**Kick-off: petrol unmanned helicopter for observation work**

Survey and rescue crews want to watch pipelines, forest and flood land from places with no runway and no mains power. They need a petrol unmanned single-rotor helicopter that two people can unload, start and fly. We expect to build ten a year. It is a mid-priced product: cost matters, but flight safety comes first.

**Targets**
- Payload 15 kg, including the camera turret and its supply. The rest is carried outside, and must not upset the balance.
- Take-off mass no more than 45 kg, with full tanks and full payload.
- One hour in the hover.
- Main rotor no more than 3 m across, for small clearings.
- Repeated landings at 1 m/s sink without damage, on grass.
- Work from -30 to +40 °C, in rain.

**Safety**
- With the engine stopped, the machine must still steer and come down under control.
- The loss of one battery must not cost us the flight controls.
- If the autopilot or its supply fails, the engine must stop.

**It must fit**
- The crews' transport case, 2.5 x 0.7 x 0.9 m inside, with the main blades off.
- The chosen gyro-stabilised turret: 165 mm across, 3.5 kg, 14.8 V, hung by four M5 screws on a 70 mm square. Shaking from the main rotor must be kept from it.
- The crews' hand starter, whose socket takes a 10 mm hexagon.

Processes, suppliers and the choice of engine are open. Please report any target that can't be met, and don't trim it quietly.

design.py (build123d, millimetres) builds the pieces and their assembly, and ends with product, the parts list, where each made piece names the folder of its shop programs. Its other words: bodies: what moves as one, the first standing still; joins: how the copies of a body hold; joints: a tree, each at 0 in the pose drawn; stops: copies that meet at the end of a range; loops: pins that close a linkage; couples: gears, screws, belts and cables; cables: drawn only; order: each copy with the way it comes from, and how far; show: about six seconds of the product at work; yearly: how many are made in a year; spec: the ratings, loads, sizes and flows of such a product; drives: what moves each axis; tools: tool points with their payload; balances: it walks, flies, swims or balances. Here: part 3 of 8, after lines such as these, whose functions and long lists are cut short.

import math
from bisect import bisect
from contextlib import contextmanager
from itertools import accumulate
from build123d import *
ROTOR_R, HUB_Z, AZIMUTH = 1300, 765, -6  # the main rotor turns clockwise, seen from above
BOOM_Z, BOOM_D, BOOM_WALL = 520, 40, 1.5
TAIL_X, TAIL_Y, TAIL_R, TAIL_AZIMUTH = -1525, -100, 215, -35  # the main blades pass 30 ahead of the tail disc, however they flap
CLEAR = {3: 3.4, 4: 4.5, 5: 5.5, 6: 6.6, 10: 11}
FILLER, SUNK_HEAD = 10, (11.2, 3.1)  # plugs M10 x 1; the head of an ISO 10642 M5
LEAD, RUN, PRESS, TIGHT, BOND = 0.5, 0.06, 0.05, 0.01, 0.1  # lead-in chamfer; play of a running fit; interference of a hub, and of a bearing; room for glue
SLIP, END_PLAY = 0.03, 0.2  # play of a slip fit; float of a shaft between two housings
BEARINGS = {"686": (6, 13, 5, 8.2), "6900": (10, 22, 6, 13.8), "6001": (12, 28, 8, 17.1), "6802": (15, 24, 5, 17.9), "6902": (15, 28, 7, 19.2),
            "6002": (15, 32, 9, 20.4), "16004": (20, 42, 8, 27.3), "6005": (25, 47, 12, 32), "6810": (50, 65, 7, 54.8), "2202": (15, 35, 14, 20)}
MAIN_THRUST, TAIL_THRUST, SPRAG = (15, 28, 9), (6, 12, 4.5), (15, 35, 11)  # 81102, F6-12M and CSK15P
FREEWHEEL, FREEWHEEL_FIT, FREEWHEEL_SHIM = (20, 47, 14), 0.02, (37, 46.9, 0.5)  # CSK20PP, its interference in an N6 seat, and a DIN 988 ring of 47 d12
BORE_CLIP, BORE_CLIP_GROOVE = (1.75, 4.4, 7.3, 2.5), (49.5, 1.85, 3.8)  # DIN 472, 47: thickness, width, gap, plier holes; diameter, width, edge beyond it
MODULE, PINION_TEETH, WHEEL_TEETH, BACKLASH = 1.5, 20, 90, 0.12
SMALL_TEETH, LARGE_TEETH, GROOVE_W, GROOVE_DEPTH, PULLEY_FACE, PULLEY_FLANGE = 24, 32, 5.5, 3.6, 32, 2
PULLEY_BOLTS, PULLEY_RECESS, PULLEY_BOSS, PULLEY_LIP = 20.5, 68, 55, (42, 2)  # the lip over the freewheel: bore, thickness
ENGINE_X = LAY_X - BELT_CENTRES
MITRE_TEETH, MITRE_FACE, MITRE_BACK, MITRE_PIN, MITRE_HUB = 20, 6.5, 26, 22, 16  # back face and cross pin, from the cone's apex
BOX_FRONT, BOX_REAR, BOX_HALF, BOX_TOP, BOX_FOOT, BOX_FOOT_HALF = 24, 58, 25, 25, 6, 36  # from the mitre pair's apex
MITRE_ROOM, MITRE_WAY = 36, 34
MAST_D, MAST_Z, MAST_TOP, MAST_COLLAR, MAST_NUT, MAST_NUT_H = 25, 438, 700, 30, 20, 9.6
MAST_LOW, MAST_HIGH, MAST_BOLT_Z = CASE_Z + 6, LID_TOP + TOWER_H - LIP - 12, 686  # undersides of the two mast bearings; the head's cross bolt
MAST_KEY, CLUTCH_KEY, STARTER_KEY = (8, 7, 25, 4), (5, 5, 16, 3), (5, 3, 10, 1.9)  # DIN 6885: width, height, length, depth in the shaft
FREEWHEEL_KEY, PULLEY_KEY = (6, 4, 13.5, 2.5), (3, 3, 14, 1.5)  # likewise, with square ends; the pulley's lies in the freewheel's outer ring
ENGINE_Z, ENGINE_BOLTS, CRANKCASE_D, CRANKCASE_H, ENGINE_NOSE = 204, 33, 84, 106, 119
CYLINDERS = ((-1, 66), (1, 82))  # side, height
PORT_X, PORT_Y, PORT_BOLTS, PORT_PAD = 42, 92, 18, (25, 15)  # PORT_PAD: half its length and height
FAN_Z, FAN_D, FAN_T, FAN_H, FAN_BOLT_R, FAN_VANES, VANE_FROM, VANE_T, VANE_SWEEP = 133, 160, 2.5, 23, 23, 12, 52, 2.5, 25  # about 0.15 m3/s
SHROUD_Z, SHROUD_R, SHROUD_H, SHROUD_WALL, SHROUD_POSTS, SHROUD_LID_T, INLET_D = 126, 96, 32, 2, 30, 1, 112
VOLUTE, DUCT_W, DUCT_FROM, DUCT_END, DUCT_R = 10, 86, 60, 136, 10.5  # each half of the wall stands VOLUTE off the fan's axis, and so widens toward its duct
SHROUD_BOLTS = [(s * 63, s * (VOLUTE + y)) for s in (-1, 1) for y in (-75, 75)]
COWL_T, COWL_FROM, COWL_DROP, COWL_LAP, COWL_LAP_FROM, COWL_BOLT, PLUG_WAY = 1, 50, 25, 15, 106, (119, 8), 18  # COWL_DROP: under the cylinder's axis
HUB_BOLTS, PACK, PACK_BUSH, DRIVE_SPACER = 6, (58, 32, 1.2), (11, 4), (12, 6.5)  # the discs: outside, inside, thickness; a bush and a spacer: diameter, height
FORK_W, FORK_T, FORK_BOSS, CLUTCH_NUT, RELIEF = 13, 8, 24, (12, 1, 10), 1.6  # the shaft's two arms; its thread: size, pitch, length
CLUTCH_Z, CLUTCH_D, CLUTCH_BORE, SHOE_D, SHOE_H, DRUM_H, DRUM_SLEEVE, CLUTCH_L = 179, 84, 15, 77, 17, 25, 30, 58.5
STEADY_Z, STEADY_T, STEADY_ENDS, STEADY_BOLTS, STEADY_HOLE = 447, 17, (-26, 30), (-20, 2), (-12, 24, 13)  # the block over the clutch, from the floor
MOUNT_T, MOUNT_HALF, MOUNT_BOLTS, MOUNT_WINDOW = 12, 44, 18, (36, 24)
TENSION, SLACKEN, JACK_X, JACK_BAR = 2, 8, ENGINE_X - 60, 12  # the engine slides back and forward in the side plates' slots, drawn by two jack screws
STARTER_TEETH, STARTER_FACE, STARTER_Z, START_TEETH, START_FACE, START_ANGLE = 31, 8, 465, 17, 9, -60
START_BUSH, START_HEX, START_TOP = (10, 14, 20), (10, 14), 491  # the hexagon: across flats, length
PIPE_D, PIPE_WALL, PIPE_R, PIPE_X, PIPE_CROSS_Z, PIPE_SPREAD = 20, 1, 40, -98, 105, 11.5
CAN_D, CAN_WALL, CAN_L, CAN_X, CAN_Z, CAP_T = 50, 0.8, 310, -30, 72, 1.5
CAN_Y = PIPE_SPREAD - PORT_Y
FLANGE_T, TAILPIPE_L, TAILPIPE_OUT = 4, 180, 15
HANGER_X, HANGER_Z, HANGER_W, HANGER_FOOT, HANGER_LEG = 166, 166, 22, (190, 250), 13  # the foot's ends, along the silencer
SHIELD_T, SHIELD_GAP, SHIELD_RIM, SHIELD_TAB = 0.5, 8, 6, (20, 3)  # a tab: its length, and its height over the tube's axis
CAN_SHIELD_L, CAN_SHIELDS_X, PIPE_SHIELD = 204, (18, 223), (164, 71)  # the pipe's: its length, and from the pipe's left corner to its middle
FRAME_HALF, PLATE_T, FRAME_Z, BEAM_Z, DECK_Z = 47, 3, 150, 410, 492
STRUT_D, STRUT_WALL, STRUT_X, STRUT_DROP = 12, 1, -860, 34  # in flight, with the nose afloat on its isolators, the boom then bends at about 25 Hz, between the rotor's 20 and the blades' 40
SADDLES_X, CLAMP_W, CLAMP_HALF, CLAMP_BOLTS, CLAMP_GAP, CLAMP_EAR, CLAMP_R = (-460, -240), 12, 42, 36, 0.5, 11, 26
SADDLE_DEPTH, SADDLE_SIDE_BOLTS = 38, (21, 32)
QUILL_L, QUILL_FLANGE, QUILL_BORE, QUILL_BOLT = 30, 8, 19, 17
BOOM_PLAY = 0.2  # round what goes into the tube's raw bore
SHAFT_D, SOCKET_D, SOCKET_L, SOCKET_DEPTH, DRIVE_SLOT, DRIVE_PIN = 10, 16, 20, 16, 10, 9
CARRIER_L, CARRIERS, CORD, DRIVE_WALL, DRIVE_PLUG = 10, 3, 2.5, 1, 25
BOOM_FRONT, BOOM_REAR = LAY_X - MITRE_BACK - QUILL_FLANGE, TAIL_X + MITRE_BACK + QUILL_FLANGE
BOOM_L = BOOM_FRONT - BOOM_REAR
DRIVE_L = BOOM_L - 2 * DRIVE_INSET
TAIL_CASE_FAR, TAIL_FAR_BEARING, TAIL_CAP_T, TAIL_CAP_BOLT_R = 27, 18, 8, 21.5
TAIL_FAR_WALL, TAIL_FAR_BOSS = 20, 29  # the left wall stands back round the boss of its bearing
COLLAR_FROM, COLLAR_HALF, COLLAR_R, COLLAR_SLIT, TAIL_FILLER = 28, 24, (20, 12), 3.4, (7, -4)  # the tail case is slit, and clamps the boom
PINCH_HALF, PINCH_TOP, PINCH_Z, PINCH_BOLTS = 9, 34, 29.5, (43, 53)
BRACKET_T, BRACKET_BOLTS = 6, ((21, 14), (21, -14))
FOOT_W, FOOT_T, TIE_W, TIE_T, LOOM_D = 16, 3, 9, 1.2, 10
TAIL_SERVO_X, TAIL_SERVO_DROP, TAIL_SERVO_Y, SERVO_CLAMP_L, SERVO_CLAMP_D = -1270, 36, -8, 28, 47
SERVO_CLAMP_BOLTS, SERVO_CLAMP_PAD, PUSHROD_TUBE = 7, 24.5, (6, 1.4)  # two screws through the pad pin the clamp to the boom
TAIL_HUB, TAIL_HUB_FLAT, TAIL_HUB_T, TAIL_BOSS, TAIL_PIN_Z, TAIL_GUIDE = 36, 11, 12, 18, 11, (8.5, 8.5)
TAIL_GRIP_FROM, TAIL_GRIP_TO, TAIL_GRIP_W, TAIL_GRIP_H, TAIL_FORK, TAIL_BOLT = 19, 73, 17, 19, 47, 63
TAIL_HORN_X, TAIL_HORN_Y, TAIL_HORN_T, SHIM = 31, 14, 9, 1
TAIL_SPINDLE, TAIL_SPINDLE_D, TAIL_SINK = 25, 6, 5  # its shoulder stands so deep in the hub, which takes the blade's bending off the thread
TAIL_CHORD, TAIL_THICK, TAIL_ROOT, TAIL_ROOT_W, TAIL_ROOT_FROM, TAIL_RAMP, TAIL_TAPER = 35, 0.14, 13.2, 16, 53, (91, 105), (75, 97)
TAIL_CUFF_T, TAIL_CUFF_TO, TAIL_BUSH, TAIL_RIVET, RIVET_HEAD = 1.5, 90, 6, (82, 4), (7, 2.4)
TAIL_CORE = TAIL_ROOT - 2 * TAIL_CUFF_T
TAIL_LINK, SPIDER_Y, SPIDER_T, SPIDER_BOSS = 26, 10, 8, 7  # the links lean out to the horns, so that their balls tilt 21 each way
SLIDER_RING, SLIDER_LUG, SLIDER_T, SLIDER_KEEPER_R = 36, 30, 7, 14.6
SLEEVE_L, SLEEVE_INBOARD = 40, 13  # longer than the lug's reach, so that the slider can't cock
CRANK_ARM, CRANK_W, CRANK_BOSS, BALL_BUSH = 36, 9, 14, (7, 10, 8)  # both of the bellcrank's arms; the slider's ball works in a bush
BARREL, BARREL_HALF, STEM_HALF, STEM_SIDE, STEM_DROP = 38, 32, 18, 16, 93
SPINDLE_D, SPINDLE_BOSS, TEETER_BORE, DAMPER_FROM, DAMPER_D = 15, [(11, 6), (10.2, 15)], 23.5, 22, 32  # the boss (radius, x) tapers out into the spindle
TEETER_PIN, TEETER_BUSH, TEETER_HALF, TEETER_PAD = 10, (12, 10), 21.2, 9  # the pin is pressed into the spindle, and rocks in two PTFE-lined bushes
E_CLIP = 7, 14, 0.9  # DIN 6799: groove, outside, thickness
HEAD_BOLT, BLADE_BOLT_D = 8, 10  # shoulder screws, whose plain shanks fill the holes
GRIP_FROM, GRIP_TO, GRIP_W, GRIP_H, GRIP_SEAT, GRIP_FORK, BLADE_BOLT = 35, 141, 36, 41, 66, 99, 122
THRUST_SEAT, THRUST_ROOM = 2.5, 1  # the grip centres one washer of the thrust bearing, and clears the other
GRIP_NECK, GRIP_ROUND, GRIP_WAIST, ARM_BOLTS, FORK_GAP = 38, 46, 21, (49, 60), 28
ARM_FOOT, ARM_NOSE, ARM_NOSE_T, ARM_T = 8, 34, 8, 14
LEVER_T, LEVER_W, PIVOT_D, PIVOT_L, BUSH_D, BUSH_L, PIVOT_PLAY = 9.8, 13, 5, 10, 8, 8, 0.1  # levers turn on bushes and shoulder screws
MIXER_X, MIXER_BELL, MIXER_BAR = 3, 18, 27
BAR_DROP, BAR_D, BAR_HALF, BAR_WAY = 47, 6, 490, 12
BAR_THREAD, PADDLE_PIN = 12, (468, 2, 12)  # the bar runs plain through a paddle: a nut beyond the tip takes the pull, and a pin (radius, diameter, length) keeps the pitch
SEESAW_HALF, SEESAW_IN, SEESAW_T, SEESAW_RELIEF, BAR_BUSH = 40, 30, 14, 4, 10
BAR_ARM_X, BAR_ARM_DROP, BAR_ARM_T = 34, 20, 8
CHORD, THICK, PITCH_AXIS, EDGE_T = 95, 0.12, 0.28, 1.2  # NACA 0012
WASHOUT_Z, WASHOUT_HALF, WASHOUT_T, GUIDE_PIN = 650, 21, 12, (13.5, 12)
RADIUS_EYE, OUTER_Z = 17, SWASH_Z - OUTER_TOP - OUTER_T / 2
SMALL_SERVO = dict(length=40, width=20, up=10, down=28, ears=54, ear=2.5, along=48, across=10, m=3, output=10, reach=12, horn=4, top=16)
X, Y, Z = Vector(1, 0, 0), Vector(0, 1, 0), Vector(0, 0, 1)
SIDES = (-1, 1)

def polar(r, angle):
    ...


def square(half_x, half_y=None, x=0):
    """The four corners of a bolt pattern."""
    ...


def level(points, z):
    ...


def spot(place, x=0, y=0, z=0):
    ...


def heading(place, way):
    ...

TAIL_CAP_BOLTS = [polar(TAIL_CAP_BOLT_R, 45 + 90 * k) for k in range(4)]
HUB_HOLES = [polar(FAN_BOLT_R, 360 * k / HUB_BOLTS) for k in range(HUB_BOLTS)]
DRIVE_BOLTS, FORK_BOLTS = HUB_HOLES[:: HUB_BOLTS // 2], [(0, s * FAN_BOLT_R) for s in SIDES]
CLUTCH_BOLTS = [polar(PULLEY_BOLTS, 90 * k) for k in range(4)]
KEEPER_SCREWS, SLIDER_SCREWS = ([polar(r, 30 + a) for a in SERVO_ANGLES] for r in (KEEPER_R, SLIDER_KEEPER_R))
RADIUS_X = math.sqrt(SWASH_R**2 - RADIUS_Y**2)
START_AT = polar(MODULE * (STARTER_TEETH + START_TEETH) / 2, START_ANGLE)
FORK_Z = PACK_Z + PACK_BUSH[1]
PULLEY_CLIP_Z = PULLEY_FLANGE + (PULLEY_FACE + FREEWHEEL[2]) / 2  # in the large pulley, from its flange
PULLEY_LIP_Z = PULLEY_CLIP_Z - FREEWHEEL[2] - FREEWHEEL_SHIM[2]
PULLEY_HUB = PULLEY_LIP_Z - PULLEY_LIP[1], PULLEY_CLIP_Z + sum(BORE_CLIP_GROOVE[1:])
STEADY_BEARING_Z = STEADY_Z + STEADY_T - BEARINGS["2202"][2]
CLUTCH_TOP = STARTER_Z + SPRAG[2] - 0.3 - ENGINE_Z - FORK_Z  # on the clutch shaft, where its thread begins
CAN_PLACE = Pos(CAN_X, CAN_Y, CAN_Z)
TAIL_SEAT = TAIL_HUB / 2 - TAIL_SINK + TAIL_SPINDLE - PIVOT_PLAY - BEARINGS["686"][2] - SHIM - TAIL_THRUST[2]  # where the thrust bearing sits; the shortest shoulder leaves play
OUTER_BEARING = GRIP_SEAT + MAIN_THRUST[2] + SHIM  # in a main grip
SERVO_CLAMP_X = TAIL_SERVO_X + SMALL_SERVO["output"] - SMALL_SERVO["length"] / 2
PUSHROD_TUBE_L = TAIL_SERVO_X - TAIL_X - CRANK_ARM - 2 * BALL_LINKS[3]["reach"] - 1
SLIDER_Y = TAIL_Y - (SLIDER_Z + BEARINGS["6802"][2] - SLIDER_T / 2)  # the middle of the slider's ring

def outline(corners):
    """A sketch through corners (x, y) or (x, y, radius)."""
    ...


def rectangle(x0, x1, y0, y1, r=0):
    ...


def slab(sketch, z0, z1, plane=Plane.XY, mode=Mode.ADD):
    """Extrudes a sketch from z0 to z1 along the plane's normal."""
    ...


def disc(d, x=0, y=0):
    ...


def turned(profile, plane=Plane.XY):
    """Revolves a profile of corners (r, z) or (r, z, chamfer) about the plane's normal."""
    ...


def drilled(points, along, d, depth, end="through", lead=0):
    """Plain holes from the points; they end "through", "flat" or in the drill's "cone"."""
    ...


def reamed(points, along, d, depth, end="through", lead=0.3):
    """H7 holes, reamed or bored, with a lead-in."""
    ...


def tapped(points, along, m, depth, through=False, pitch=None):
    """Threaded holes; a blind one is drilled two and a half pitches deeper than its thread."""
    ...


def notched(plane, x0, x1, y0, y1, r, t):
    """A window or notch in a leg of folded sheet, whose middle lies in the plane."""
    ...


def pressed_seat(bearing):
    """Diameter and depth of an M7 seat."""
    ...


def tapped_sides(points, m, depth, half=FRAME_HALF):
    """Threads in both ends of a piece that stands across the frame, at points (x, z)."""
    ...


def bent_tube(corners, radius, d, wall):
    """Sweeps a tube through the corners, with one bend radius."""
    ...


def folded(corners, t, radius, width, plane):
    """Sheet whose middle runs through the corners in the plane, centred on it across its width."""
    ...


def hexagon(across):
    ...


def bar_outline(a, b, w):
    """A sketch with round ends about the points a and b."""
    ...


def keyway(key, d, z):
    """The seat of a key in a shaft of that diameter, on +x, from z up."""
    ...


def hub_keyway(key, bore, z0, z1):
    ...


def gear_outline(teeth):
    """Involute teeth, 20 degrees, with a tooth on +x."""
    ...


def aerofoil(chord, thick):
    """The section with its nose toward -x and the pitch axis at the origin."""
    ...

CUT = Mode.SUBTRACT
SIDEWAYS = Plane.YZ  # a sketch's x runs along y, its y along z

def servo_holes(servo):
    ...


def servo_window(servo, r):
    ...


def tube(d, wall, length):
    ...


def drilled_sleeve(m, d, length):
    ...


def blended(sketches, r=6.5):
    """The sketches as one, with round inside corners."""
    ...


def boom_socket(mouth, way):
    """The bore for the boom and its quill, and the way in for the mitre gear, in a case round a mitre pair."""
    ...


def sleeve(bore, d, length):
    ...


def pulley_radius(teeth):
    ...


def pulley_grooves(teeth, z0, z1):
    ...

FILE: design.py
def make_large_pulley():
    """From its flange; the freewheel is keyed into its solid hub, between a lip and a circlip. HTD 8M"""
    r, top, bore = pulley_radius(LARGE_TEETH), PULLEY_FLANGE + PULLEY_FACE, (FREEWHEEL[1] - FREEWHEEL_FIT) / 2
    rim, lip, (low, high), (groove, width, _) = PULLEY_RECESS / 2, PULLEY_LIP[0] / 2, PULLEY_HUB, BORE_CLIP_GROOVE
    with BuildPart() as pulley:
        turned([(rim, 0, LEAD), (r + 3, 0), (r + 3, PULLEY_FLANGE), (r, PULLEY_FLANGE), (r, top), (rim, top, LEAD), (rim, high), (bore, high, LEAD), (bore, PULLEY_LIP_Z),
                (lip, PULLEY_LIP_Z), (lip, low), (rim, low)])
        slab(disc(groove), PULLEY_CLIP_Z, PULLEY_CLIP_Z + width, mode=CUT)
        slab(disc(PULLEY_RECESS) - disc(PULLEY_BOSS), PULLEY_CLIP_Z, high, mode=CUT)
        pulley_grooves(LARGE_TEETH, PULLEY_FLANGE, top)
        hub_keyway(PULLEY_KEY, FREEWHEEL[1], low, high)
    return pulley.part


def make_small_pulley():
    """From its flange, which lies on the clutch drum. HTD 8M"""
    r, top, bore = pulley_radius(SMALL_TEETH), PULLEY_FLANGE + PULLEY_FACE, DRUM_SLEEVE / 2 + RUN / 2
    with BuildPart() as pulley:
        turned([(bore, 0, LEAD), (r + 3, 0), (r + 3, PULLEY_FLANGE), (r, PULLEY_FLANGE), (r, top), (bore, top, LEAD)])
        pulley_grooves(SMALL_TEETH, PULLEY_FLANGE, top)
        drilled(level(CLUTCH_BOLTS, top), -Z, 8, 4.5, "flat")
        drilled(level(CLUTCH_BOLTS, top - 4.5), -Z, CLEAR[4], top - 4.5)
    return pulley.part


# ---- Engine's fittings
def make_engine_mount():
    with BuildPart() as mount:
        long, wide = MOUNT_WINDOW
        slab(rectangle(-MOUNT_HALF, MOUNT_HALF, -FRAME_HALF, FRAME_HALF, 4) - rectangle(-long, long, -wide, wide, 10), -MOUNT_T, 0)
        drilled(level(square(ENGINE_BOLTS), 0), -Z, CLEAR[6], MOUNT_T)
        tapped_sides([(s * MOUNT_BOLTS, -MOUNT_T / 2) for s in SIDES], 5, 11)
        tapped([(-MOUNT_HALF, 0, -MOUNT_T / 2)], X, 5, MOUNT_HALF - long, through=True)
    return mount.part


def make_clutch_block():
    """The clutch shaft hangs in its bearing, and the start shaft in its bush. Its lug lies over the mount's rear edge, so that equal gaps at the jack screws keep the pulley upright."""
    seat, width = pressed_seat("2202")
    (rear, front), (x, y, hole), foot = STEADY_ENDS, STEADY_HOLE, STEADY_BOLTS[1] + 6
    with BuildPart() as block:
        slab(outline([(-MOUNT_HALF, 6, 2), (-MOUNT_HALF, -6, 2), (rear, -6, 6.5), (rear, -FRAME_HALF, 2), (foot + 8, -FRAME_HALF, 2), (front, START_AT[1] - 8, 10), (front, START_AT[1] + 8, 10),
                      (round(seat) / 2 + 5, -8, 10), (round(seat) / 2 + 5, 12, 12), (foot, 26, 10), (foot, FRAME_HALF, 2), (rear, FRAME_HALF, 2), (rear, 6, 6.5)]), 0, STEADY_T)
        reamed([(0, 0, STEADY_T)], -Z, seat, width, "flat", LEAD)
        slab(disc(round(seat) - 5), 0, STEADY_T, mode=CUT)
        reamed([(*START_AT, STEADY_T)], -Z, START_BUSH[1], STEADY_T)
        drilled([(x, s * y, STEADY_T) for s in SIDES], -Z, hole, STEADY_T)
        tapped_sides([(x, STEADY_T / 2) for x in STEADY_BOLTS], 5, 11)
        tapped([(-MOUNT_HALF, 0, STEADY_T / 2)], X, 5, 17)
    return block.part


def make_drive_spacer():
    return drilled_sleeve(5, *DRIVE_SPACER)


def make_clutch_shaft():
    """From the underside of its two arms, which are screwed to the disc pack."""
    (m, pitch, length), r, rim, seat = CLUTCH_NUT, (CLUTCH_BORE - TIGHT) / 2, PACK[0] / 2, CLUTCH_Z - FORK_Z
    neck = m / 2 - 0.8 * pitch
    with BuildPart() as shaft:
        turned([(0, 0), (rim, 0), (rim, FORK_T), (10, FORK_T), (10, seat, 0.3), (r, seat), (r, CLUTCH_TOP, LEAD), (neck, CLUTCH_TOP), (neck, CLUTCH_TOP + RELIEF), (m / 2, CLUTCH_TOP + RELIEF),
                (m / 2, CLUTCH_TOP + length, 0.8), (0, CLUTCH_TOP + length)])
        slab(disc(2 * rim + 2) - blended([disc(FORK_BOSS), rectangle(-FORK_W / 2, FORK_W / 2, -2 * rim, 2 * rim)]), 0, FORK_T, mode=CUT)
        drilled([(0, 0, 0)], Z, 12, seat - 10, "cone")
        tapped(level(FORK_BOLTS, 0), Z, 5, FORK_T, through=True)
        keyway(CLUTCH_KEY, CLUTCH_BORE, seat + 0.5)
        keyway(STARTER_KEY, CLUTCH_BORE, CLUTCH_TOP - STARTER_KEY[2] - 0.4)
    return shaft.part


def make_crank_sleeve():
    """Between the clutch's hub and the bearing; it keeps the drum on."""
    return sleeve(CLUTCH_BORE + 0.2, 22, STEADY_BEARING_Z - ENGINE_Z - CLUTCH_Z - CLUTCH_L)


def make_starter_gear():
    """A toothed ring, pressed onto its sprag bearing."""
    tip, bore = MODULE * (STARTER_TEETH + 2) / 2, (SPRAG[1] - PRESS) / 2
    with BuildPart() as gear:
        turned([(bore, 0, LEAD), (tip, 0), (tip, STARTER_FACE), (bore, STARTER_FACE, LEAD)])
        slab(disc(2 * tip + 2) - gear_outline(STARTER_TEETH), 0, STARTER_FACE, mode=CUT)
    return gear.part


def make_start_shaft():
    """From its shoulder: a journal with a groove for a clip, the pinion, and the starter's hexagon."""
    (across, length), top = START_HEX, START_TOP - STARTER_Z
    tip, r, floor, corner = MODULE * (START_TEETH + 2) / 2, START_BUSH[0] / 2, E_CLIP[0] / 2, 0.6 * across
    near = -START_BUSH[2] - 2 * PIVOT_PLAY
    far, low, high = near - E_CLIP[2] - 0.05, 1, 1 + START_FACE
    with BuildPart() as shaft:
        turned([(0, far - 1.8), (r, far - 1.8, LEAD), (r, far), (floor, far), (floor, near), (r, near), (r, 0), (r + 2, 0), (r + 2, low), (tip, low), (tip, high), (corner, high),
                (corner, top, 1), (0, top)])
        slab(disc(2 * tip + 2) - gear_outline(START_TEETH), low, high, mode=CUT)
        slab(disc(2 * tip) - hexagon(across), top - length, top, mode=CUT)
    return shaft.part


def make_fan():
    with BuildPart() as fan:
        slab(disc(FAN_D), 0, FAN_T)
        root = Vector(VANE_FROM, 0)
        tip = root + Vector(*polar(FAN_D / 2 - VANE_FROM - 1.5, -VANE_SWEEP))
        for k in range(FAN_VANES):
            slab(Rot(0, 0, 360 * k / FAN_VANES) * bar_outline(root, tip, VANE_T), FAN_T, FAN_H)
        reamed([(0, 0, FAN_T)], -Z, 20.03, FAN_T)
        drilled(level(HUB_HOLES, FAN_T), -Z, CLEAR[5], FAN_T)
    return fan.part


def volutes(wall=0):
    """Two half rounds and the ducts between them, or the room that lies a wall inside."""
    r, half = SHROUD_R - wall, DUCT_W / 2 - wall
    side = disc(2 * r, 0, VOLUTE) & rectangle(0, 2 * r, -2 * r, 2 * r)
    return side + Rot(0, 0, 180) * side + rectangle(-half, half, wall - DUCT_END, DUCT_END - wall, DUCT_R - wall)


def shroud_outline():
    return blended([volutes(), *(disc(9, x, y) for x, y in SHROUD_BOLTS)], 8.5)


def cowl_bolts(side):
    """On the outside of a duct: each one's place and the way that it comes from."""
    y, z = COWL_BOLT[0], SHROUD_Z + COWL_BOLT[1]
    return [(Vector(s * DUCT_W / 2, side * y, z), s * X) for s in SIDES] + [(Vector(0, side * DUCT_END, z), side * Y)]


def make_fan_shroud():
    """A pan round the fan, whose floor is open over each cylinder."""
    t, half = SHROUD_WALL, DUCT_W / 2 - SHROUD_WALL
    with BuildPart() as shroud:
        slab(shroud_outline(), 0, SHROUD_H)
        slab(volutes(t), t, SHROUD_H, mode=CUT)
        for side in SIDES:
            slab(rectangle(-half, half, side * DUCT_FROM, side * (DUCT_END - t), DUCT_R - t), 0, t, mode=CUT)
            for at, way in cowl_bolts(side):
                drilled([at - SHROUD_Z * Z], -way, CLEAR[3], t)
        slab(disc(2 * FAN_BOLT_R + 22), 0, t, mode=CUT)
        drilled(level(square(SHROUD_POSTS), t), -Z, CLEAR[4], t)
        tapped(level(SHROUD_BOLTS, SHROUD_H), -Z, 3, 8)
    return shroud.part


def cowl(side, height):
    """In the engine's frame: three walls that lead all the air of a duct down through a cylinder's fins and over its head."""
    t, low, top = COWL_T, height - COWL_DROP, SHROUD_Z + COWL_LAP
    x, end, (long, high) = (DUCT_W + t) / 2, side * (DUCT_END + t / 2), PORT_PAD
    with BuildPart() as part:
        folded([(-x, side * COWL_FROM), (-x, end), (x, end), (x, side * COWL_FROM)], t, t, top - low, Plane.XY.offset((top + low) / 2))
        for s in SIDES:
            notched(SIDEWAYS.offset(s * x), 0, side * COWL_LAP_FROM, SHROUD_Z - 0.5, top + 10, 2, t)
        notched(SIDEWAYS.offset(x), side * (PORT_Y - long - 2), side * (PORT_Y + long + 2), low - 10, height + high + 2, 6, t)
        notched(Plane.XZ.offset(-end), -PLUG_WAY / 2, PLUG_WAY / 2, low - 10, height + PLUG_WAY / 2, 8, t)
        for at, way in cowl_bolts(side):
            drilled([at + way * t], -way, CLEAR[3], t)
    return part.part


def make_right_cowl():
    return cowl(*CYLINDERS[0])


def make_left_cowl():
    return cowl(*CYLINDERS[1])


def make_shroud_lid():
    with BuildPart() as lid:
        slab(shroud_outline() - disc(INLET_D), 0, SHROUD_LID_T)
        drilled(level(SHROUD_BOLTS, SHROUD_LID_T), -Z, CLEAR[3], SHROUD_LID_T)
    return lid.part


def header(side, height):
    """From its port on the cylinder to the silencer's inlet."""
    port = Vector(ENGINE_X + PORT_X, side * PORT_Y, ENGINE_Z + height)
    inlet = lambda x: spot(CAN_PLACE, x, side * PIPE_SPREAD)
    knee = inlet(PIPE_X - CAN_X)
    across = [Vector(PIPE_X, port.Y, PIPE_CROSS_Z)] if side > 0 else []
    with BuildPart() as pipe:
        bent_tube([c - port for c in (port + X, Vector(PIPE_X, port.Y, port.Z), *across, knee, inlet(12))], PIPE_R, PIPE_D, PIPE_WALL)
    return pipe.part


def make_right_header():
    return header(*CYLINDERS[0])


def make_left_header():
    return header(*CYLINDERS[1])


def make_exhaust_flange():
    long, high = PORT_PAD
    with BuildPart() as flange:
        slab(rectangle(-long, long, -high, high, 10), 0, FLANGE_T)
        drilled([(0, 0, FLANGE_T)], -Z, PIPE_D + 0.3, FLANGE_T)
        drilled([(s * PORT_BOLTS, 0, FLANGE_T) for s in SIDES], -Z, CLEAR[5], FLANGE_T)
    return flange.part


def make_silencer_can():
    return tube(CAN_D, CAN_WALL, CAN_L)


def silencer_cap(places):
    with BuildPart() as cap:
        slab(disc(CAN_D), 0, CAP_T)
        drilled([(x, 0, CAP_T) for x in places], -Z, PIPE_D + 0.3, CAP_T)
    return cap.part


def make_inlet_cap():
    return silencer_cap((-PIPE_SPREAD, PIPE_SPREAD))


def make_outlet_cap():
    return silencer_cap((0,))


def make_tailpipe():
    return tube(PIPE_D, PIPE_WALL, TAILPIPE_L)


def make_silencer_hanger():
    """An A, flat, about its bolt: x ahead, y up. Its slot follows the engine as the belt is tensioned."""
    on_can = lambda x, over=0: spot(CAN_PLACE, x, 0, CAN_D / 2 + over) - Vector(HANGER_X, CAN_Y, HANGER_Z)
    (rear, front), r = HANGER_FOOT, HANGER_W / 2
    foot, sill = [on_can(x) for x in HANGER_FOOT], [on_can(x, 8) for x in (rear + HANGER_LEG, front - HANGER_LEG - 4)]
    with BuildPart() as hanger:
        slab(outline([(-r - 3, r, 8), *((p.X, p.Z) for p in foot), (r - 2, r, 8)]), 0, CAP_T)
        slab(outline([(0, -r, 2), *((p.X, p.Z, 4) for p in sill)]), 0, CAP_T, mode=CUT)
        slab(bar_outline((-TENSION, 0), (TENSION, 0), CLEAR[6]), 0, CAP_T, mode=CUT)
    return hanger.part


def heat_shield(d, length):
    """A trough under a hot tube, about the tube's axis, x. Only the two tabs in its middle are welded, so that the tube can grow."""
    (long, high), t = SHIELD_TAB, SHIELD_T
    side, low = (d + BOND + t) / 2, -(d + t) / 2 - SHIELD_GAP
    with BuildPart() as shield:
        folded([(-side, high), (-side, low), (side, low), (side, high)], t, t, length, SIDEWAYS)
        for s in SIDES:
            for end in SIDES:
                notched(Plane.XZ.offset(s * side), end * long / 2, end * (length / 2 + 10), low + SHIELD_RIM, high + 10, 4, t)
    return shield.part


def make_silencer_shield():
    return heat_shield(CAN_D, CAN_SHIELD_L)


def make_pipe_shield():
    return heat_shield(PIPE_D, PIPE_SHIELD[0])


# ---- Boom and tail drive
def make_boom():
    with BuildPart() as boom:
        add(tube(BOOM_D - 0.04, BOOM_WALL - 0.02, BOOM_L))
        inset = QUILL_BOLT - QUILL_FLANGE
        drilled([(BOOM_D / 2, 0, z) for z in (inset, BOOM_L - inset)], -X, CLEAR[4], BOOM_D)
        drilled([(-BOOM_D / 2, 0, BOOM_FRONT - SERVO_CLAMP_X + s * SERVO_CLAMP_BOLTS) for s in SIDES], X, 2.4, BOOM_WALL + 0.5)
    return boom.part


def clamp_bore():
    """The boom's seat, with a way for the loom on each side of it."""
    reach = (BOOM_D + LOOM_D) / 2
    return disc(BOOM_D - 0.04) + bar_outline((-reach, 0), (reach, 0), LOOM_D)

def clamp_half(half, depth, corners=()):
    """The lower half of a split clamp about z, with the threads for its cap."""
    slab(outline([(half, -CLAMP_GAP), (-half, -CLAMP_GAP), *((-x, y, r) for x, y, r in corners), *corners[::-1]]) - clamp_bore(), -CLAMP_W / 2, CLAMP_W / 2)
    tapped([(s * CLAMP_BOLTS, -CLAMP_GAP, 0) for s in SIDES], -Y, 5, 12)
    for side in SIDES:
        tapped([(side * half, -y, 0) for y in depth], -side * X, 5, 11.5)


def make_boom_saddle():
    with BuildPart() as saddle:
        clamp_half(FRAME_HALF, SADDLE_SIDE_BOLTS, [(FRAME_HALF, -SADDLE_DEPTH, 1), (FRAME_HALF - 16, -SADDLE_DEPTH, 3), (FRAME_HALF - 26, -BOOM_D / 2 - 7, 8)])
    return saddle.part


def make_strut_saddle():
    with BuildPart() as saddle:
        clamp_half(CLAMP_HALF, [STRUT_DROP], [(CLAMP_HALF, -STRUT_DROP - 8, 2), (CLAMP_HALF - 16, -STRUT_DROP - 8, 3), (CLAMP_HALF - 26, -BOOM_D / 2 - 7, 6)])
    return saddle.part


def make_boom_cap():
    ear, side = CLAMP_GAP + CLAMP_EAR, CLAMP_R - 1
    with BuildPart() as cap:
        slab(outline([(CLAMP_HALF, CLAMP_GAP), (CLAMP_HALF, ear, 1.5), (side, ear, 4.5), (side - 10, CLAMP_R, 20), (10 - side, CLAMP_R, 20), (-side, ear, 4.5), (-CLAMP_HALF, ear, 1.5),
                      (-CLAMP_HALF, CLAMP_GAP)]) - clamp_bore(), -CLAMP_W / 2, CLAMP_W / 2)
        drilled([(s * CLAMP_BOLTS, ear, 0) for s in SIDES], -Y, CLEAR[5], ear - CLAMP_GAP)
    return cap.part


def make_quill():
    """Carries a mitre gear's shaft in each end of the boom; from its flange, which the case's bore centres."""
    seat, width = pressed_seat("6900")
    r, flange = BOOM_D / 2 - BOOM_WALL - BOOM_PLAY, (BOOM_D - SLIP) / 2
    with BuildPart() as quill:
        turned([(seat / 2, 0, 0.3), (flange, 0, LEAD), (flange, QUILL_FLANGE), (r, QUILL_FLANGE), (r, QUILL_L, 1), (seat / 2, QUILL_L, 0.3), (seat / 2, QUILL_L - width),
                (QUILL_BORE / 2, QUILL_L - width), (QUILL_BORE / 2, width), (seat / 2, width)])
        for side in SIDES:
            tapped([(side * r, 0, QUILL_BOLT)], -side * X, 4, r - QUILL_BORE / 2 + 0.5, through=True)
    return quill.part


def make_stub_shaft():
    """From the quill's flange. The drive tube slides in its socket, and the tube's pin in its slot."""
    r, tip, end, bore = SHAFT_D / 2, 11.5 - MITRE_BACK, QUILL_L + SOCKET_L, SHAFT_D / 2 + RUN
    with BuildPart() as shaft:
        turned([(0, tip), (r, tip, LEAD), (r, QUILL_L), (SOCKET_D / 2, QUILL_L, 0.8), (SOCKET_D / 2, end, LEAD), (bore, end, LEAD), (bore, end - SOCKET_DEPTH), (0, end - SOCKET_DEPTH)])
        slab(rectangle(-SOCKET_D, SOCKET_D, -1.6, 1.6), end - DRIVE_SLOT, end, mode=CUT)
        drilled([(r, 0, MITRE_PIN - MITRE_BACK)], -X, 3, SHAFT_D)
    return shaft.part


def make_drive_tube():
    with BuildPart() as shaft:
        add(tube(SHAFT_D - SLIP, DRIVE_WALL - SLIP / 2, DRIVE_L))
        drilled([(SHAFT_D / 2, 0, z) for z in (DRIVE_PIN, DRIVE_L - DRIVE_PIN)], -X, 3, SHAFT_D)
    return shaft.part


def make_drive_plug():
    """Bonded into each end of the drive tube, so that the cross pin bears on steel."""
    r = (SHAFT_D - BOND) / 2 - DRIVE_WALL
    with BuildPart() as plug:
        turned([(0, 0), (r, 0, 0.3), (r, DRIVE_PLUG, LEAD), (0, DRIVE_PLUG)])
        drilled([(r, 0, DRIVE_PIN)], -X, 3, 2 * r)
    return plug.part


def make_bearing_carrier():
    """Its O-ring holds it in the boom and damps the shaft."""
    seat, width = pressed_seat("6900")
    r, floor, middle = BOOM_D / 2 - BOOM_WALL - BOOM_PLAY, BOOM_D / 2 - BOOM_WALL - 0.84 * CORD, CARRIER_L / 2
    with BuildPart() as carrier:
        turned([(QUILL_BORE / 2, 0), (r, 0, 1), (r, middle - 1.65), (floor, middle - 1.65), (floor, middle + 1.65), (r, middle + 1.65), (r, CARRIER_L, 1), (seat / 2, CARRIER_L, LEAD),
                (seat / 2, CARRIER_L - width), (QUILL_BORE / 2, CARRIER_L - width)])
    return carrier.part


def make_tail_case():
    """About the apex of the rear mitre pair."""
    seat, width = pressed_seat("6900")
    half, (under, over), slit = COLLAR_HALF, COLLAR_R, COLLAR_SLIT / 2
    with BuildPart() as case:
        slab(outline([(COLLAR_FROM, -BOX_HALF), (COLLAR_FROM, BOX_HALF), (-BOX_HALF, BOX_HALF, BOX_HALF), (-BOX_HALF, -BOX_HALF, BOX_HALF)]), -TAIL_CASE_FAR, MITRE_BACK, Plane.XZ)
        r, rim = TAIL_FAR_BOSS / 2, COLLAR_FROM - 4
        boss = [(rim, BOX_HALF + 1), (rim, r, 6.5), (-r, r, r), (-r, -r, r), (rim, -r, 6.5), (rim, -BOX_HALF - 1)]
        slab(outline([*boss, (-BOX_HALF - 1, -BOX_HALF - 1), (-BOX_HALF - 1, BOX_HALF + 1)]), -TAIL_CASE_FAR, -TAIL_FAR_WALL, Plane.XZ, CUT)
        slab(outline([(-half, -half, under), (half, -half, under), (half, BOX_HALF, over), (-half, BOX_HALF, over)]), COLLAR_FROM, BOX_REAR, SIDEWAYS)
        foot = [(COLLAR_FROM - 12, BOX_HALF, 7), (COLLAR_FROM - 14, BOX_HALF), (COLLAR_FROM - 14, BOX_HALF - 1), (BOX_REAR, BOX_HALF - 1)]
        slab(outline([*foot, (BOX_REAR, PINCH_TOP, 2), (COLLAR_FROM + 6, PINCH_TOP, 6)]), -PINCH_HALF, PINCH_HALF, Plane.XZ)
        reamed([(0, -MITRE_BACK, 0)], Y, MITRE_ROOM, MITRE_BACK + TAIL_FAR_BEARING - 1, "flat", LEAD)
        reamed([(0, TAIL_FAR_BEARING - 1, 0)], Y, seat, width + 1, "flat")
        drilled([(0, TAIL_FAR_BEARING + width, 0)], Y, QUILL_BORE, 1, "flat")
        boom_socket(BOX_REAR, X)
        slab(rectangle(COLLAR_FROM, BOX_REAR + 5, -slit, slit, slit - 0.1), BOOM_D / 2 - 1, PINCH_TOP, mode=CUT)
        drilled([(x, -PINCH_HALF, PINCH_Z) for x in PINCH_BOLTS], Y, CLEAR[4], PINCH_HALF - slit)
        tapped([(x, PINCH_HALF, PINCH_Z) for x in PINCH_BOLTS], -Y, 4, PINCH_HALF - slit, through=True)
        tapped([(x, -MITRE_BACK, z) for x, z in TAIL_CAP_BOLTS], Y, 3, 7)
        for side in SIDES:
            drilled([(MITRE_BACK + QUILL_BOLT, side * half, 0)], -side * Y, CLEAR[4], half - BOOM_D / 2 + 1)
        tapped([(*TAIL_FILLER, BOX_HALF)], -Z, FILLER, 12, through=True, pitch=1)
        tapped(level(BRACKET_BOLTS, -BOX_HALF), Z, 3, 7)
    return case.part


def make_tail_cap():
    """From the face that lies on the case."""
    seat, width = pressed_seat("6900")
    spigot, inside = MITRE_ROOM / 2 - RUN / 2, MITRE_ROOM / 2 - 4
    with BuildPart() as cap:
        turned([(inside, -3, LEAD), (spigot, -3, LEAD), (spigot, 0), (BOX_HALF, 0), (BOX_HALF, TAIL_CAP_T / 2, LEAD), (spigot - 1, TAIL_CAP_T / 2), (spigot - 1, TAIL_CAP_T, 1),
                (QUILL_BORE / 2, TAIL_CAP_T), (QUILL_BORE / 2, width), (seat / 2, width), (seat / 2, 0, 0.3), (inside, 0)])
        drilled(level(TAIL_CAP_BOLTS, TAIL_CAP_T / 2), -Z, CLEAR[3], TAIL_CAP_T / 2)
    return cap.part


def make_tail_shaft():
    """About the hub's centre, z outboard."""
    r, apex, top = SHAFT_D / 2, TAIL_Y, TAIL_PIN_Z + 5
    far, gear = apex - TAIL_FAR_BEARING, apex + 11
    with BuildPart() as shaft:
        turned([(0, far - 6), (r, far - 6, LEAD), (r, far), (r + 1.5, far), (r + 1.5, gear), (r, gear), (r, top, LEAD), (0, top)])
        pin = Vector(*polar(1, -45 - TAIL_AZIMUTH))
        drilled([pin * r + (apex + MITRE_PIN) * Z], -pin, 3, SHAFT_D)
        drilled([(r, 0, TAIL_PIN_Z)], -X, 3, SHAFT_D)
    return shaft.part


def make_tail_hub():
    half, flat, floor = TAIL_HUB / 2, TAIL_HUB_FLAT / 2, TAIL_HUB / 2 - TAIL_SINK
    with BuildPart() as hub:
        slab(outline([(*tuple(spot(Rot(0, 0, 90 * k), half, s * flat))[:2], 1) for k in range(4) for s in SIDES]), -TAIL_HUB_T / 2, TAIL_HUB_T / 2)
        slab(disc(TAIL_BOSS), TAIL_HUB_T / 2, TAIL_PIN_Z + 5)
        reamed([(0, 0, TAIL_PIN_Z + 5)], -Z, SHAFT_D + 0.03, TAIL_PIN_Z + 5 + TAIL_HUB_T / 2)
        drilled([(*TAIL_GUIDE, TAIL_HUB_T / 2)], -Z, 3.2, TAIL_HUB_T)
        for way in (X, Y, -X, -Y):
            slab(disc(TAIL_SPINDLE_D + 0.02), floor, half, Plane((0, 0, 0), Z, way), CUT)
            tapped([way * floor], -way, 5, floor - SHAFT_D / 2 + 1, through=True)
        drilled([(TAIL_BOSS / 2, 0, TAIL_PIN_Z)], -X, 3, TAIL_BOSS)
    return hub.part


def make_tail_grip():
    """Along x from the hub's centre; the horn is on its leading side."""
    seat, width = pressed_seat("686")
    w, h, horn = TAIL_GRIP_W / 2, TAIL_GRIP_H / 2, TAIL_HORN_X
    with BuildPart() as grip:
        body = [(TAIL_GRIP_FROM, w, 1), (TAIL_GRIP_FROM, -w, 1), (TAIL_GRIP_TO, -w, w - 1), (TAIL_GRIP_TO, w, w - 1)]
        slab(outline(body), -h, h)
        slab(outline([*body, (horn + 8, w, 4.5), (horn + 4, TAIL_HORN_Y, 2), (horn - 4, TAIL_HORN_Y, 2), (horn - 8, w, 4.5)]), -TAIL_HORN_T / 2, TAIL_HORN_T / 2)
        slab(rectangle(TAIL_FORK, TAIL_GRIP_TO + 5, -TAIL_ROOT / 2, TAIL_ROOT / 2, 3.5), -w - 1, w + 1, Plane.XZ, CUT)
        reamed([(TAIL_GRIP_FROM, 0, 0)], X, seat, width, "flat")
        drilled([(TAIL_GRIP_FROM + width, 0, 0)], X, 9, TAIL_SEAT - TAIL_GRIP_FROM - width)
        reamed([(TAIL_FORK + 3.5, 0, 0)], -X, seat, TAIL_FORK + 3.5 - TAIL_SEAT, "flat", 0)
        drilled([(TAIL_BOLT, 0, h)], -Z, 4.1, TAIL_GRIP_H)
        tapped([(horn, TAIL_HORN_Y, 0)], -Y, 3, TAIL_HORN_Y - seat / 2 + 0.5, through=True)
    return grip.part


def blade(root_from, tip, chord, thick, root_t, root_w, ramp, taper, bolt, bore):
    """Along x from the shaft, leading edge toward -y: an aerofoil, a flat root that runs out in it, and a plan that narrows to the grip."""
    nose, tail, (neck, full) = 0.1 - PITCH_AXIS * chord, (1 - PITCH_AXIS) * chord - 0.1, taper
    with BuildPart() as part:
        slab(aerofoil(chord, thick), ramp[0], tip, SIDEWAYS)
        slab(outline([(root_from, -root_t / 2), (ramp[0], -root_t / 2), (ramp[1], -EDGE_T / 2), (ramp[1], EDGE_T / 2), (ramp[0], root_t / 2), (root_from, root_t / 2)]), -chord, chord, Plane.XZ)
        slab(outline([(root_from, -root_w / 2, root_w / 3), (neck, -root_w / 2), ((neck + full) / 2, nose), (tip + 1, nose), (tip + 1, tail), (full, tail), (neck, root_w / 2),
                      (root_from, root_w / 2, root_w / 3)]), -root_t, root_t, mode=Mode.INTERSECT)
        drilled([(bolt, 0, root_t / 2)], -Z, bore, root_t)
    return part.part


def make_tail_blade():
    at, d = TAIL_RIVET
    with BuildPart() as part:
        add(blade(TAIL_ROOT_FROM, TAIL_R, TAIL_CHORD, TAIL_THICK, TAIL_CORE, TAIL_ROOT_W, TAIL_RAMP, TAIL_TAPER, TAIL_BOLT, TAIL_BUSH))
        drilled([(at, 0, TAIL_CORE / 2)], -Z, d + 0.1, TAIL_CORE)
    return part.part


def make_tail_cuff():
    """On each face of a tail blade's root, etched and primed for the glue."""
    at, d = TAIL_RIVET
    with BuildPart() as cuff:
        slab(rectangle(TAIL_ROOT_FROM, TAIL_CUFF_TO, -TAIL_ROOT_W / 2, TAIL_ROOT_W / 2, 6), 0, TAIL_CUFF_T)
        drilled([(TAIL_BOLT, 0, TAIL_CUFF_T)], -Z, TAIL_BUSH, TAIL_CUFF_T)
        drilled([(at, 0, TAIL_CUFF_T)], -Z, d + 0.1, TAIL_CUFF_T)
    return cuff.part


def make_tail_bush():
    r = (TAIL_BUSH - BOND) / 2
    with BuildPart() as part:
        turned([(0, 0), (r, 0, 0.2), (r, TAIL_ROOT, 0.2), (0, TAIL_ROOT)])
        drilled([(0, 0, 0)], Z, 4.1, TAIL_ROOT)
    return part.part


def make_slider_sleeve():
    """From its bearing's inboard face."""
    r, low, top = BEARINGS["6802"][0] / 2, -SLEEVE_INBOARD, SLEEVE_L - SLEEVE_INBOARD
    with BuildPart() as part:
        turned([(0, low), (r - 1, low, 0.3), (r - 1, -2), (r + 1.3, -2, 0.3), (r + 1.3, 0), (r, 0), (r, top, LEAD), (0, top)])
        reamed([(0, 0, top)], -Z, SHAFT_D + 0.07, SLEEVE_L)
    return part.part


def make_pitch_spider():
    half = SPIDER_T / 2
    arm = [(TAIL_HORN_X + 4, SPIDER_Y - 8, 2), (TAIL_HORN_X + 4, SPIDER_Y, 1), (SPIDER_Y + 4, SPIDER_Y, 6.5)]
    with BuildPart() as spider:
        slab(outline([(*tuple(spot(Rot(0, 0, 90 * k), x, y))[:2], r) for k in range(4) for x, y, r in arm]), -half, half)
        slab(disc(BEARINGS["6802"][3]), -half - SPIDER_BOSS, -half)
        reamed([(0, 0, -half - SPIDER_BOSS)], Z, BEARINGS["6802"][0] - PRESS, SPIDER_T + SPIDER_BOSS, lead=0.2)
        reamed([(*TAIL_GUIDE, -half)], Z, 2.98, SPIDER_T, lead=0)
        for k in range(4):
            turn = Rot(0, 0, 90 * k)
            tapped([spot(turn, TAIL_HORN_X, SPIDER_Y)], heading(turn, -Y), 3, 13, through=True)
    return spider.part


def make_slider_ring():
    """From its lip; the lug hangs toward -y. Three screws keep the bearing in against the pull of the blades."""
    seat, width = pressed_seat("6802")
    with BuildPart() as ring:
        with BuildSketch():
            Circle(SLIDER_RING / 2)
            add(rectangle(-4.5, 4.5, -SLIDER_LUG, 0, 1))
        extrude(amount=SLIDER_T)
        reamed([(0, 0, SLIDER_T)], -Z, seat, width, "flat")
        slab(disc(seat - 2.5), 0, SLIDER_T, mode=CUT)
        tapped([(0, -SLIDER_LUG, SLIDER_T / 2)], Y, 3, 8)
        tapped(level(SLIDER_SCREWS, SLIDER_T), -Z, 3, SLIDER_T, through=True)
    return ring.part


def bush_seat(points, z0=0):
    reamed(level(points, z0 + LEVER_T), -Z, BUSH_D, LEVER_T)


def make_bellcrank():
    """About its pivot: the arm toward -x takes the slider's ball in a bush, the one along y the pushrod."""
    cup, eye = (-CRANK_ARM, 0), (0, CRANK_ARM)
    with BuildPart() as crank:
        slab(blended([disc(LEVER_W), disc(CRANK_BOSS, *cup), *(bar_outline((0, 0), end, CRANK_W) for end in (cup, eye))], 4.5), 0, LEVER_T)
        bush_seat([(0, 0)])
        reamed([(*cup, LEVER_T)], -Z, BALL_BUSH[1], LEVER_T)
        tapped([(*eye, LEVER_T)], -Z, 3, LEVER_T, through=True)
    return crank.part


def make_bellcrank_bracket():
    """Under the tail case, about its apex."""
    (x, left), (_, right) = BRACKET_BOLTS
    with BuildPart() as bracket:
        slab(outline([(x - 5, left + 5, 3), (x - 5, right - 5, 8), (CRANK_ARM - 6, SLIDER_Y - 5, 4.5), (CRANK_ARM + 6, SLIDER_Y - 5, 4.5), (x + 9, right, 20), (x + 5, left + 5, 3)]), -BRACKET_T, 0)
        drilled(level(BRACKET_BOLTS, -BRACKET_T), Z, CLEAR[3], BRACKET_T)
        tapped([(CRANK_ARM, SLIDER_Y, -BRACKET_T)], Z, 4, BRACKET_T, through=True)
    return bracket.part


def make_pushrod_tube():
    """Keeps the tail pushrod from buckling and from humming."""
    return tube(*PUSHROD_TUBE, PUSHROD_TUBE_L)


def make_tail_servo_clamp():
    """About the boom, above the servo's output: a slit ring with a frame under it."""
    half, ear = SERVO_CLAMP_L / 2, SERVO_CLAMP_D / 2 + 9
    middle = SERVO_CLAMP_X - TAIL_SERVO_X
    with BuildPart() as clamp:
        slab(disc(SERVO_CLAMP_D) + rectangle(-6, 6, 0, ear, 2) + rectangle(-SERVO_CLAMP_PAD, 0, -5, 5, 1), middle - half, middle + half, SIDEWAYS)
        slab(rectangle(middle - 30, middle + 30, -TAIL_SERVO_DROP - 16, -BOOM_D / 2 - 0.5, 4), -TAIL_SERVO_Y - 10, -TAIL_SERVO_Y, Plane.XZ)
        slab(disc(BOOM_D) + rectangle(-0.75, 0.75, 0, ear + 1), middle - half, middle + half, SIDEWAYS, CUT)
        slab(Pos(0, -TAIL_SERVO_DROP) * servo_window(SMALL_SERVO, 1), -TAIL_SERVO_Y - 10, -TAIL_SERVO_Y, Plane.XZ, CUT)
        drilled([(middle + s * SERVO_CLAMP_BOLTS, -6, ear - 4.5) for s in SIDES], Y, CLEAR[3], 12)
        drilled([(middle + s * SERVO_CLAMP_BOLTS, -SERVO_CLAMP_PAD, 0) for s in SIDES], Y, 3, SERVO_CLAMP_PAD - BOOM_D / 2 + 0.5)
        drilled([(x, TAIL_SERVO_Y, z - TAIL_SERVO_DROP) for x, z in servo_holes(SMALL_SERVO)], Y, 2.3, 10)
    return clamp.part


# ---- Head
def make_head_block():
    """About the hub's centre: a barrel for the spindle on a stem that takes the mast."""
    socket, half = STEM_DROP - (HUB_Z - MAST_TOP), STEM_HALF
    pads = rectangle(-TEETER_HALF, TEETER_HALF, -TEETER_PAD, TEETER_PAD, 1.5)
    with BuildPart() as block:
        slab(disc(BARREL), -BARREL_HALF, BARREL_HALF, SIDEWAYS)
        slab(blended([disc(BARREL), pads, rectangle(-STEM_SIDE, STEM_SIDE, -STEM_DROP, 0, 2)], 9), -half, half, SIDEWAYS)
        for side in SIDES:
            reamed([side * BARREL_HALF * X], -side * X, DAMPER_D, BARREL_HALF - DAMPER_FROM, "flat", LEAD)
            reamed([side * TEETER_HALF * Y], -side * Y, TEETER_BUSH[0], TEETER_BUSH[1] + 2, lead=LEAD)
            tapped([(side * half, 0, -BAR_DROP)], -side * X, 4, half - BAR_WAY / 2 + 0.5, through=True)
        drilled([DAMPER_FROM * X], -X, TEETER_BORE, 2 * DAMPER_FROM)
        drilled([(0, STEM_SIDE, -BAR_DROP)], -Y, BAR_WAY, 2 * STEM_SIDE)  # stops the seesaw at 10 degrees
        reamed([(0, 0, -STEM_DROP)], Z, MAST_D, socket, "flat", LEAD)
        reamed([(half, 0, MAST_BOLT_Z - HUB_Z)], -X, HEAD_BOLT + SLIP, 2 * half)
        reamed([(*GUIDE_PIN, -STEM_DROP)], Z, 3.98, 8, "cone")
    return block.part


def make_spindle():
    """Along z, about its middle. Its boss meets the barrel's bore at the end of the teeter."""
    r, end, boss = SPINDLE_D / 2, OUTER_BEARING + BEARINGS["6002"][2] - END_PLAY, SPINDLE_BOSS[0][0]
    half = [*SPINDLE_BOSS, (r, DAMPER_FROM), (r, end, LEAD), (0, end)]
    with BuildPart() as spindle:
        turned([(p[0], -p[1], *p[2:]) for p in half[::-1]] + half)
        for side in SIDES:
            tapped([side * end * Z], -side * Z, 10, 20)
        reamed([(0, boss, 0)], -Y, TEETER_PIN - SLIP, 2 * boss, lead=LEAD)
    return spindle.part


def make_teeter_pin():
    """Along z, about its middle, with a groove for a clip on each side of the barrel."""
    r, floor, inner = TEETER_PIN / 2, E_CLIP[0] / 2, TEETER_HALF + PIVOT_PLAY
    outer = inner + E_CLIP[2] + 0.05
    half = [(r, inner), (floor, inner), (floor, outer), (r, outer), (r, outer + 1.7, LEAD), (0, outer + 1.7)]
    with BuildPart() as pin_:
        turned([(p[0], -p[1], *p[2:]) for p in half[::-1]] + half)
    return pin_.part


def make_spindle_washer():
    return sleeve(10.2, BEARINGS["6002"][3], 3)


def make_blade_grip():
    """Along x from the hub's centre. The blade pulls its inner shoulder against the thrust bearing."""
    seat, width = pressed_seat("6902")
    neck, r, w, h = GRIP_NECK / 2, GRIP_ROUND / 2, GRIP_W / 2, GRIP_H / 2
    outer, room, race = pressed_seat("6002")[0] / 2, (MAIN_THRUST[1] + THRUST_ROOM) / 2, (MAIN_THRUST[1] + RUN) / 2
    with BuildPart() as grip:
        turned([(seat / 2, GRIP_FROM, LEAD), (neck, GRIP_FROM, 1), (neck, GRIP_FORK - 25), (r, GRIP_FORK), (r, GRIP_TO, 1), (outer, GRIP_TO), (outer, OUTER_BEARING - SHIM / 2),
                (room, OUTER_BEARING - SHIM / 2), (room, GRIP_SEAT + THRUST_SEAT + 0.5), (race, GRIP_SEAT + THRUST_SEAT), (race, GRIP_SEAT), (GRIP_WAIST / 2, GRIP_SEAT),
                (GRIP_WAIST / 2, GRIP_FROM + width), (seat / 2, GRIP_FROM + width)], SIDEWAYS)
        slab(rectangle(-w, w, -h, h), GRIP_FROM, GRIP_TO, SIDEWAYS, Mode.INTERSECT)
        slab(rectangle(GRIP_FORK, GRIP_TO + 10, -FORK_GAP / 2 - 0.02, FORK_GAP / 2 + 0.02, 6.5), -r, r, Plane.XZ, CUT)
        reamed([(BLADE_BOLT, 0, h)], -Z, BLADE_BOLT_D + SLIP, GRIP_H)
        tapped([(x, -w, 0) for x in ARM_BOLTS], Y, 4, w - GRIP_WAIST / 2 + 0.5, through=True)
    return grip.part


def make_pitch_arm():
    """In the grip's frame, on its leading side."""
    w, end = GRIP_W / 2, ARM_BOLTS[1] + 7
    with BuildPart() as arm:
        slab(outline([(end, -w), (GRIP_FROM + 2, -w), (MIXER_X + 14, -ARM_NOSE + ARM_NOSE_T, 8), (MIXER_X - 7, -ARM_NOSE + ARM_NOSE_T, 2), (MIXER_X - 7, -ARM_NOSE, 2), (MIXER_X + 12, -ARM_NOSE, 8),
                      (ARM_BOLTS[0] - 7, -w - ARM_FOOT, 8), (end, -w - ARM_FOOT, 2)]), -ARM_T / 2, ARM_T / 2)
        drilled([(x, -w - ARM_FOOT, 0) for x in ARM_BOLTS], Y, CLEAR[4], ARM_FOOT)
        tapped([(MIXER_X, -ARM_NOSE, 0)], Y, 4, ARM_NOSE_T, through=True)
    return arm.part


def lever(left, right):
    """A straight lever about its bush, with a thread at each end."""
    r, end = LEVER_W / 2, 4.5
    with BuildPart() as part:
        slab(outline([(-left - end, -end, end - 0.3), (0, -r, 30), (right + end, -end, end - 0.3), (right + end, end, end - 0.3), (0, r, 30), (-left - end, end, end - 0.3)]), 0, LEVER_T)
        bush_seat([(0, 0)])
        tapped([(-left, 0, LEVER_T), (right, 0, LEVER_T)], -Z, 4, LEVER_T, through=True)
    return part.part


def make_mixing_lever():
    return lever(MIXER_BELL, MIXER_BAR)


def make_washout_arm():
    return lever(RADIUS_X, BAR_ARM_X)


def make_radius_link():
    r = LEVER_W / 2
    with BuildPart() as link:
        slab(outline([(r, r, r - 0.3), (-r, r, r - 0.3), (-r, -3, 10), (-4, -RADIUS_EYE, 1), (4, -RADIUS_EYE, 1), (r, -3, 10)]), 0, LEVER_T)
        bush_seat([(0, 0)])
        tapped([(0, -RADIUS_EYE, LEVER_T / 2)], Y, 4, 8)
    return link.part


def make_washout_base():
    with BuildPart() as base:
        slab(outline([(STEM_HALF, -9, 6), (STEM_HALF, STEM_HALF, 5), (7, WASHOUT_HALF, 6), (-7, WASHOUT_HALF, 6), (-STEM_HALF, 9, 6), (-STEM_HALF, -9, 6), (-7, -WASHOUT_HALF, 6),
                      (7, -WASHOUT_HALF, 6)]), -WASHOUT_T / 2, WASHOUT_T / 2)
        reamed([(0, 0, WASHOUT_T / 2)], -Z, MAST_D + 0.03, WASHOUT_T, lead=LEAD)
        reamed([(*GUIDE_PIN, WASHOUT_T / 2)], -Z, 4.1, WASHOUT_T)
        for side in SIDES:
            tapped([side * WASHOUT_HALF * Y], -side * Y, 4, WASHOUT_HALF - MAST_D / 2 + 0.5, through=True)
    return base.part


def make_seesaw():
    """A frame round the head's stem: it rocks about x, and the bar turns in it about y."""
    inner = STEM_HALF + PIVOT_PLAY
    outer, half = inner + LEVER_T, SEESAW_T / 2
    with BuildPart() as seesaw:
        low = SEESAW_HALF - SEESAW_RELIEF  # the swashplate's links pass here
        end = [(outer, low, 3), (BAR_BUSH + 1, low, 6.5), (BAR_BUSH - 3, SEESAW_HALF, 2), (-outer, SEESAW_HALF, 1.5)]
        slab(outline([(s * x, s * y, r) for s in SIDES for x, y, r in end]) - rectangle(-inner, inner, -SEESAW_IN, SEESAW_IN, 4.5), -half, half)
        for side in SIDES:
            reamed([side * outer * X], -side * X, BUSH_D, LEVER_T)
            reamed([side * SEESAW_HALF * Y], -side * Y, BAR_BUSH, SEESAW_HALF - SEESAW_IN)
            tapped([(side * (inner + LEVER_T / 2), -side * SEESAW_HALF, 0)], side * Y, 4, 10)
    return seesaw.part


def make_stabiliser_bar():
    """Both pin holes are drilled in one jig, so that the paddles lie in one plane."""
    at, d, _ = PADDLE_PIN
    with BuildPart() as bar:
        bent_tube([(0, -BAR_HALF, 0), (0, BAR_HALF, 0)], 0, BAR_D, 0)  # M6 on both ends
        drilled([(0, s * at, BAR_D / 2) for s in SIDES], -Z, d, BAR_D)
    return bar.part


def make_bar_arm():
    """About the bar, z; it reaches under the seesaw."""
    x, y, r = BAR_ARM_X, -BAR_ARM_DROP, 8
    with BuildPart() as arm:
        slab(outline([(r, r + 2, 5), (-r, r + 2, 5), (-r + 3, y - 4.5, 8), (x + 4.5, y - 4.5, 4), (x + 4.5, y + 4.5, 4), (r, y + 4.5, 5)]), 0, BAR_ARM_T)
        reamed([(0, 0, BAR_ARM_T)], -Z, BAR_D + 0.03, BAR_ARM_T)
        tapped([(x, y, BAR_ARM_T)], -Z, 4, BAR_ARM_T, through=True)
        tapped([(0, r + 2, BAR_ARM_T / 2)], -Y, 4, r + 2 - BAR_D / 2 + 1, through=True)
    return arm.part
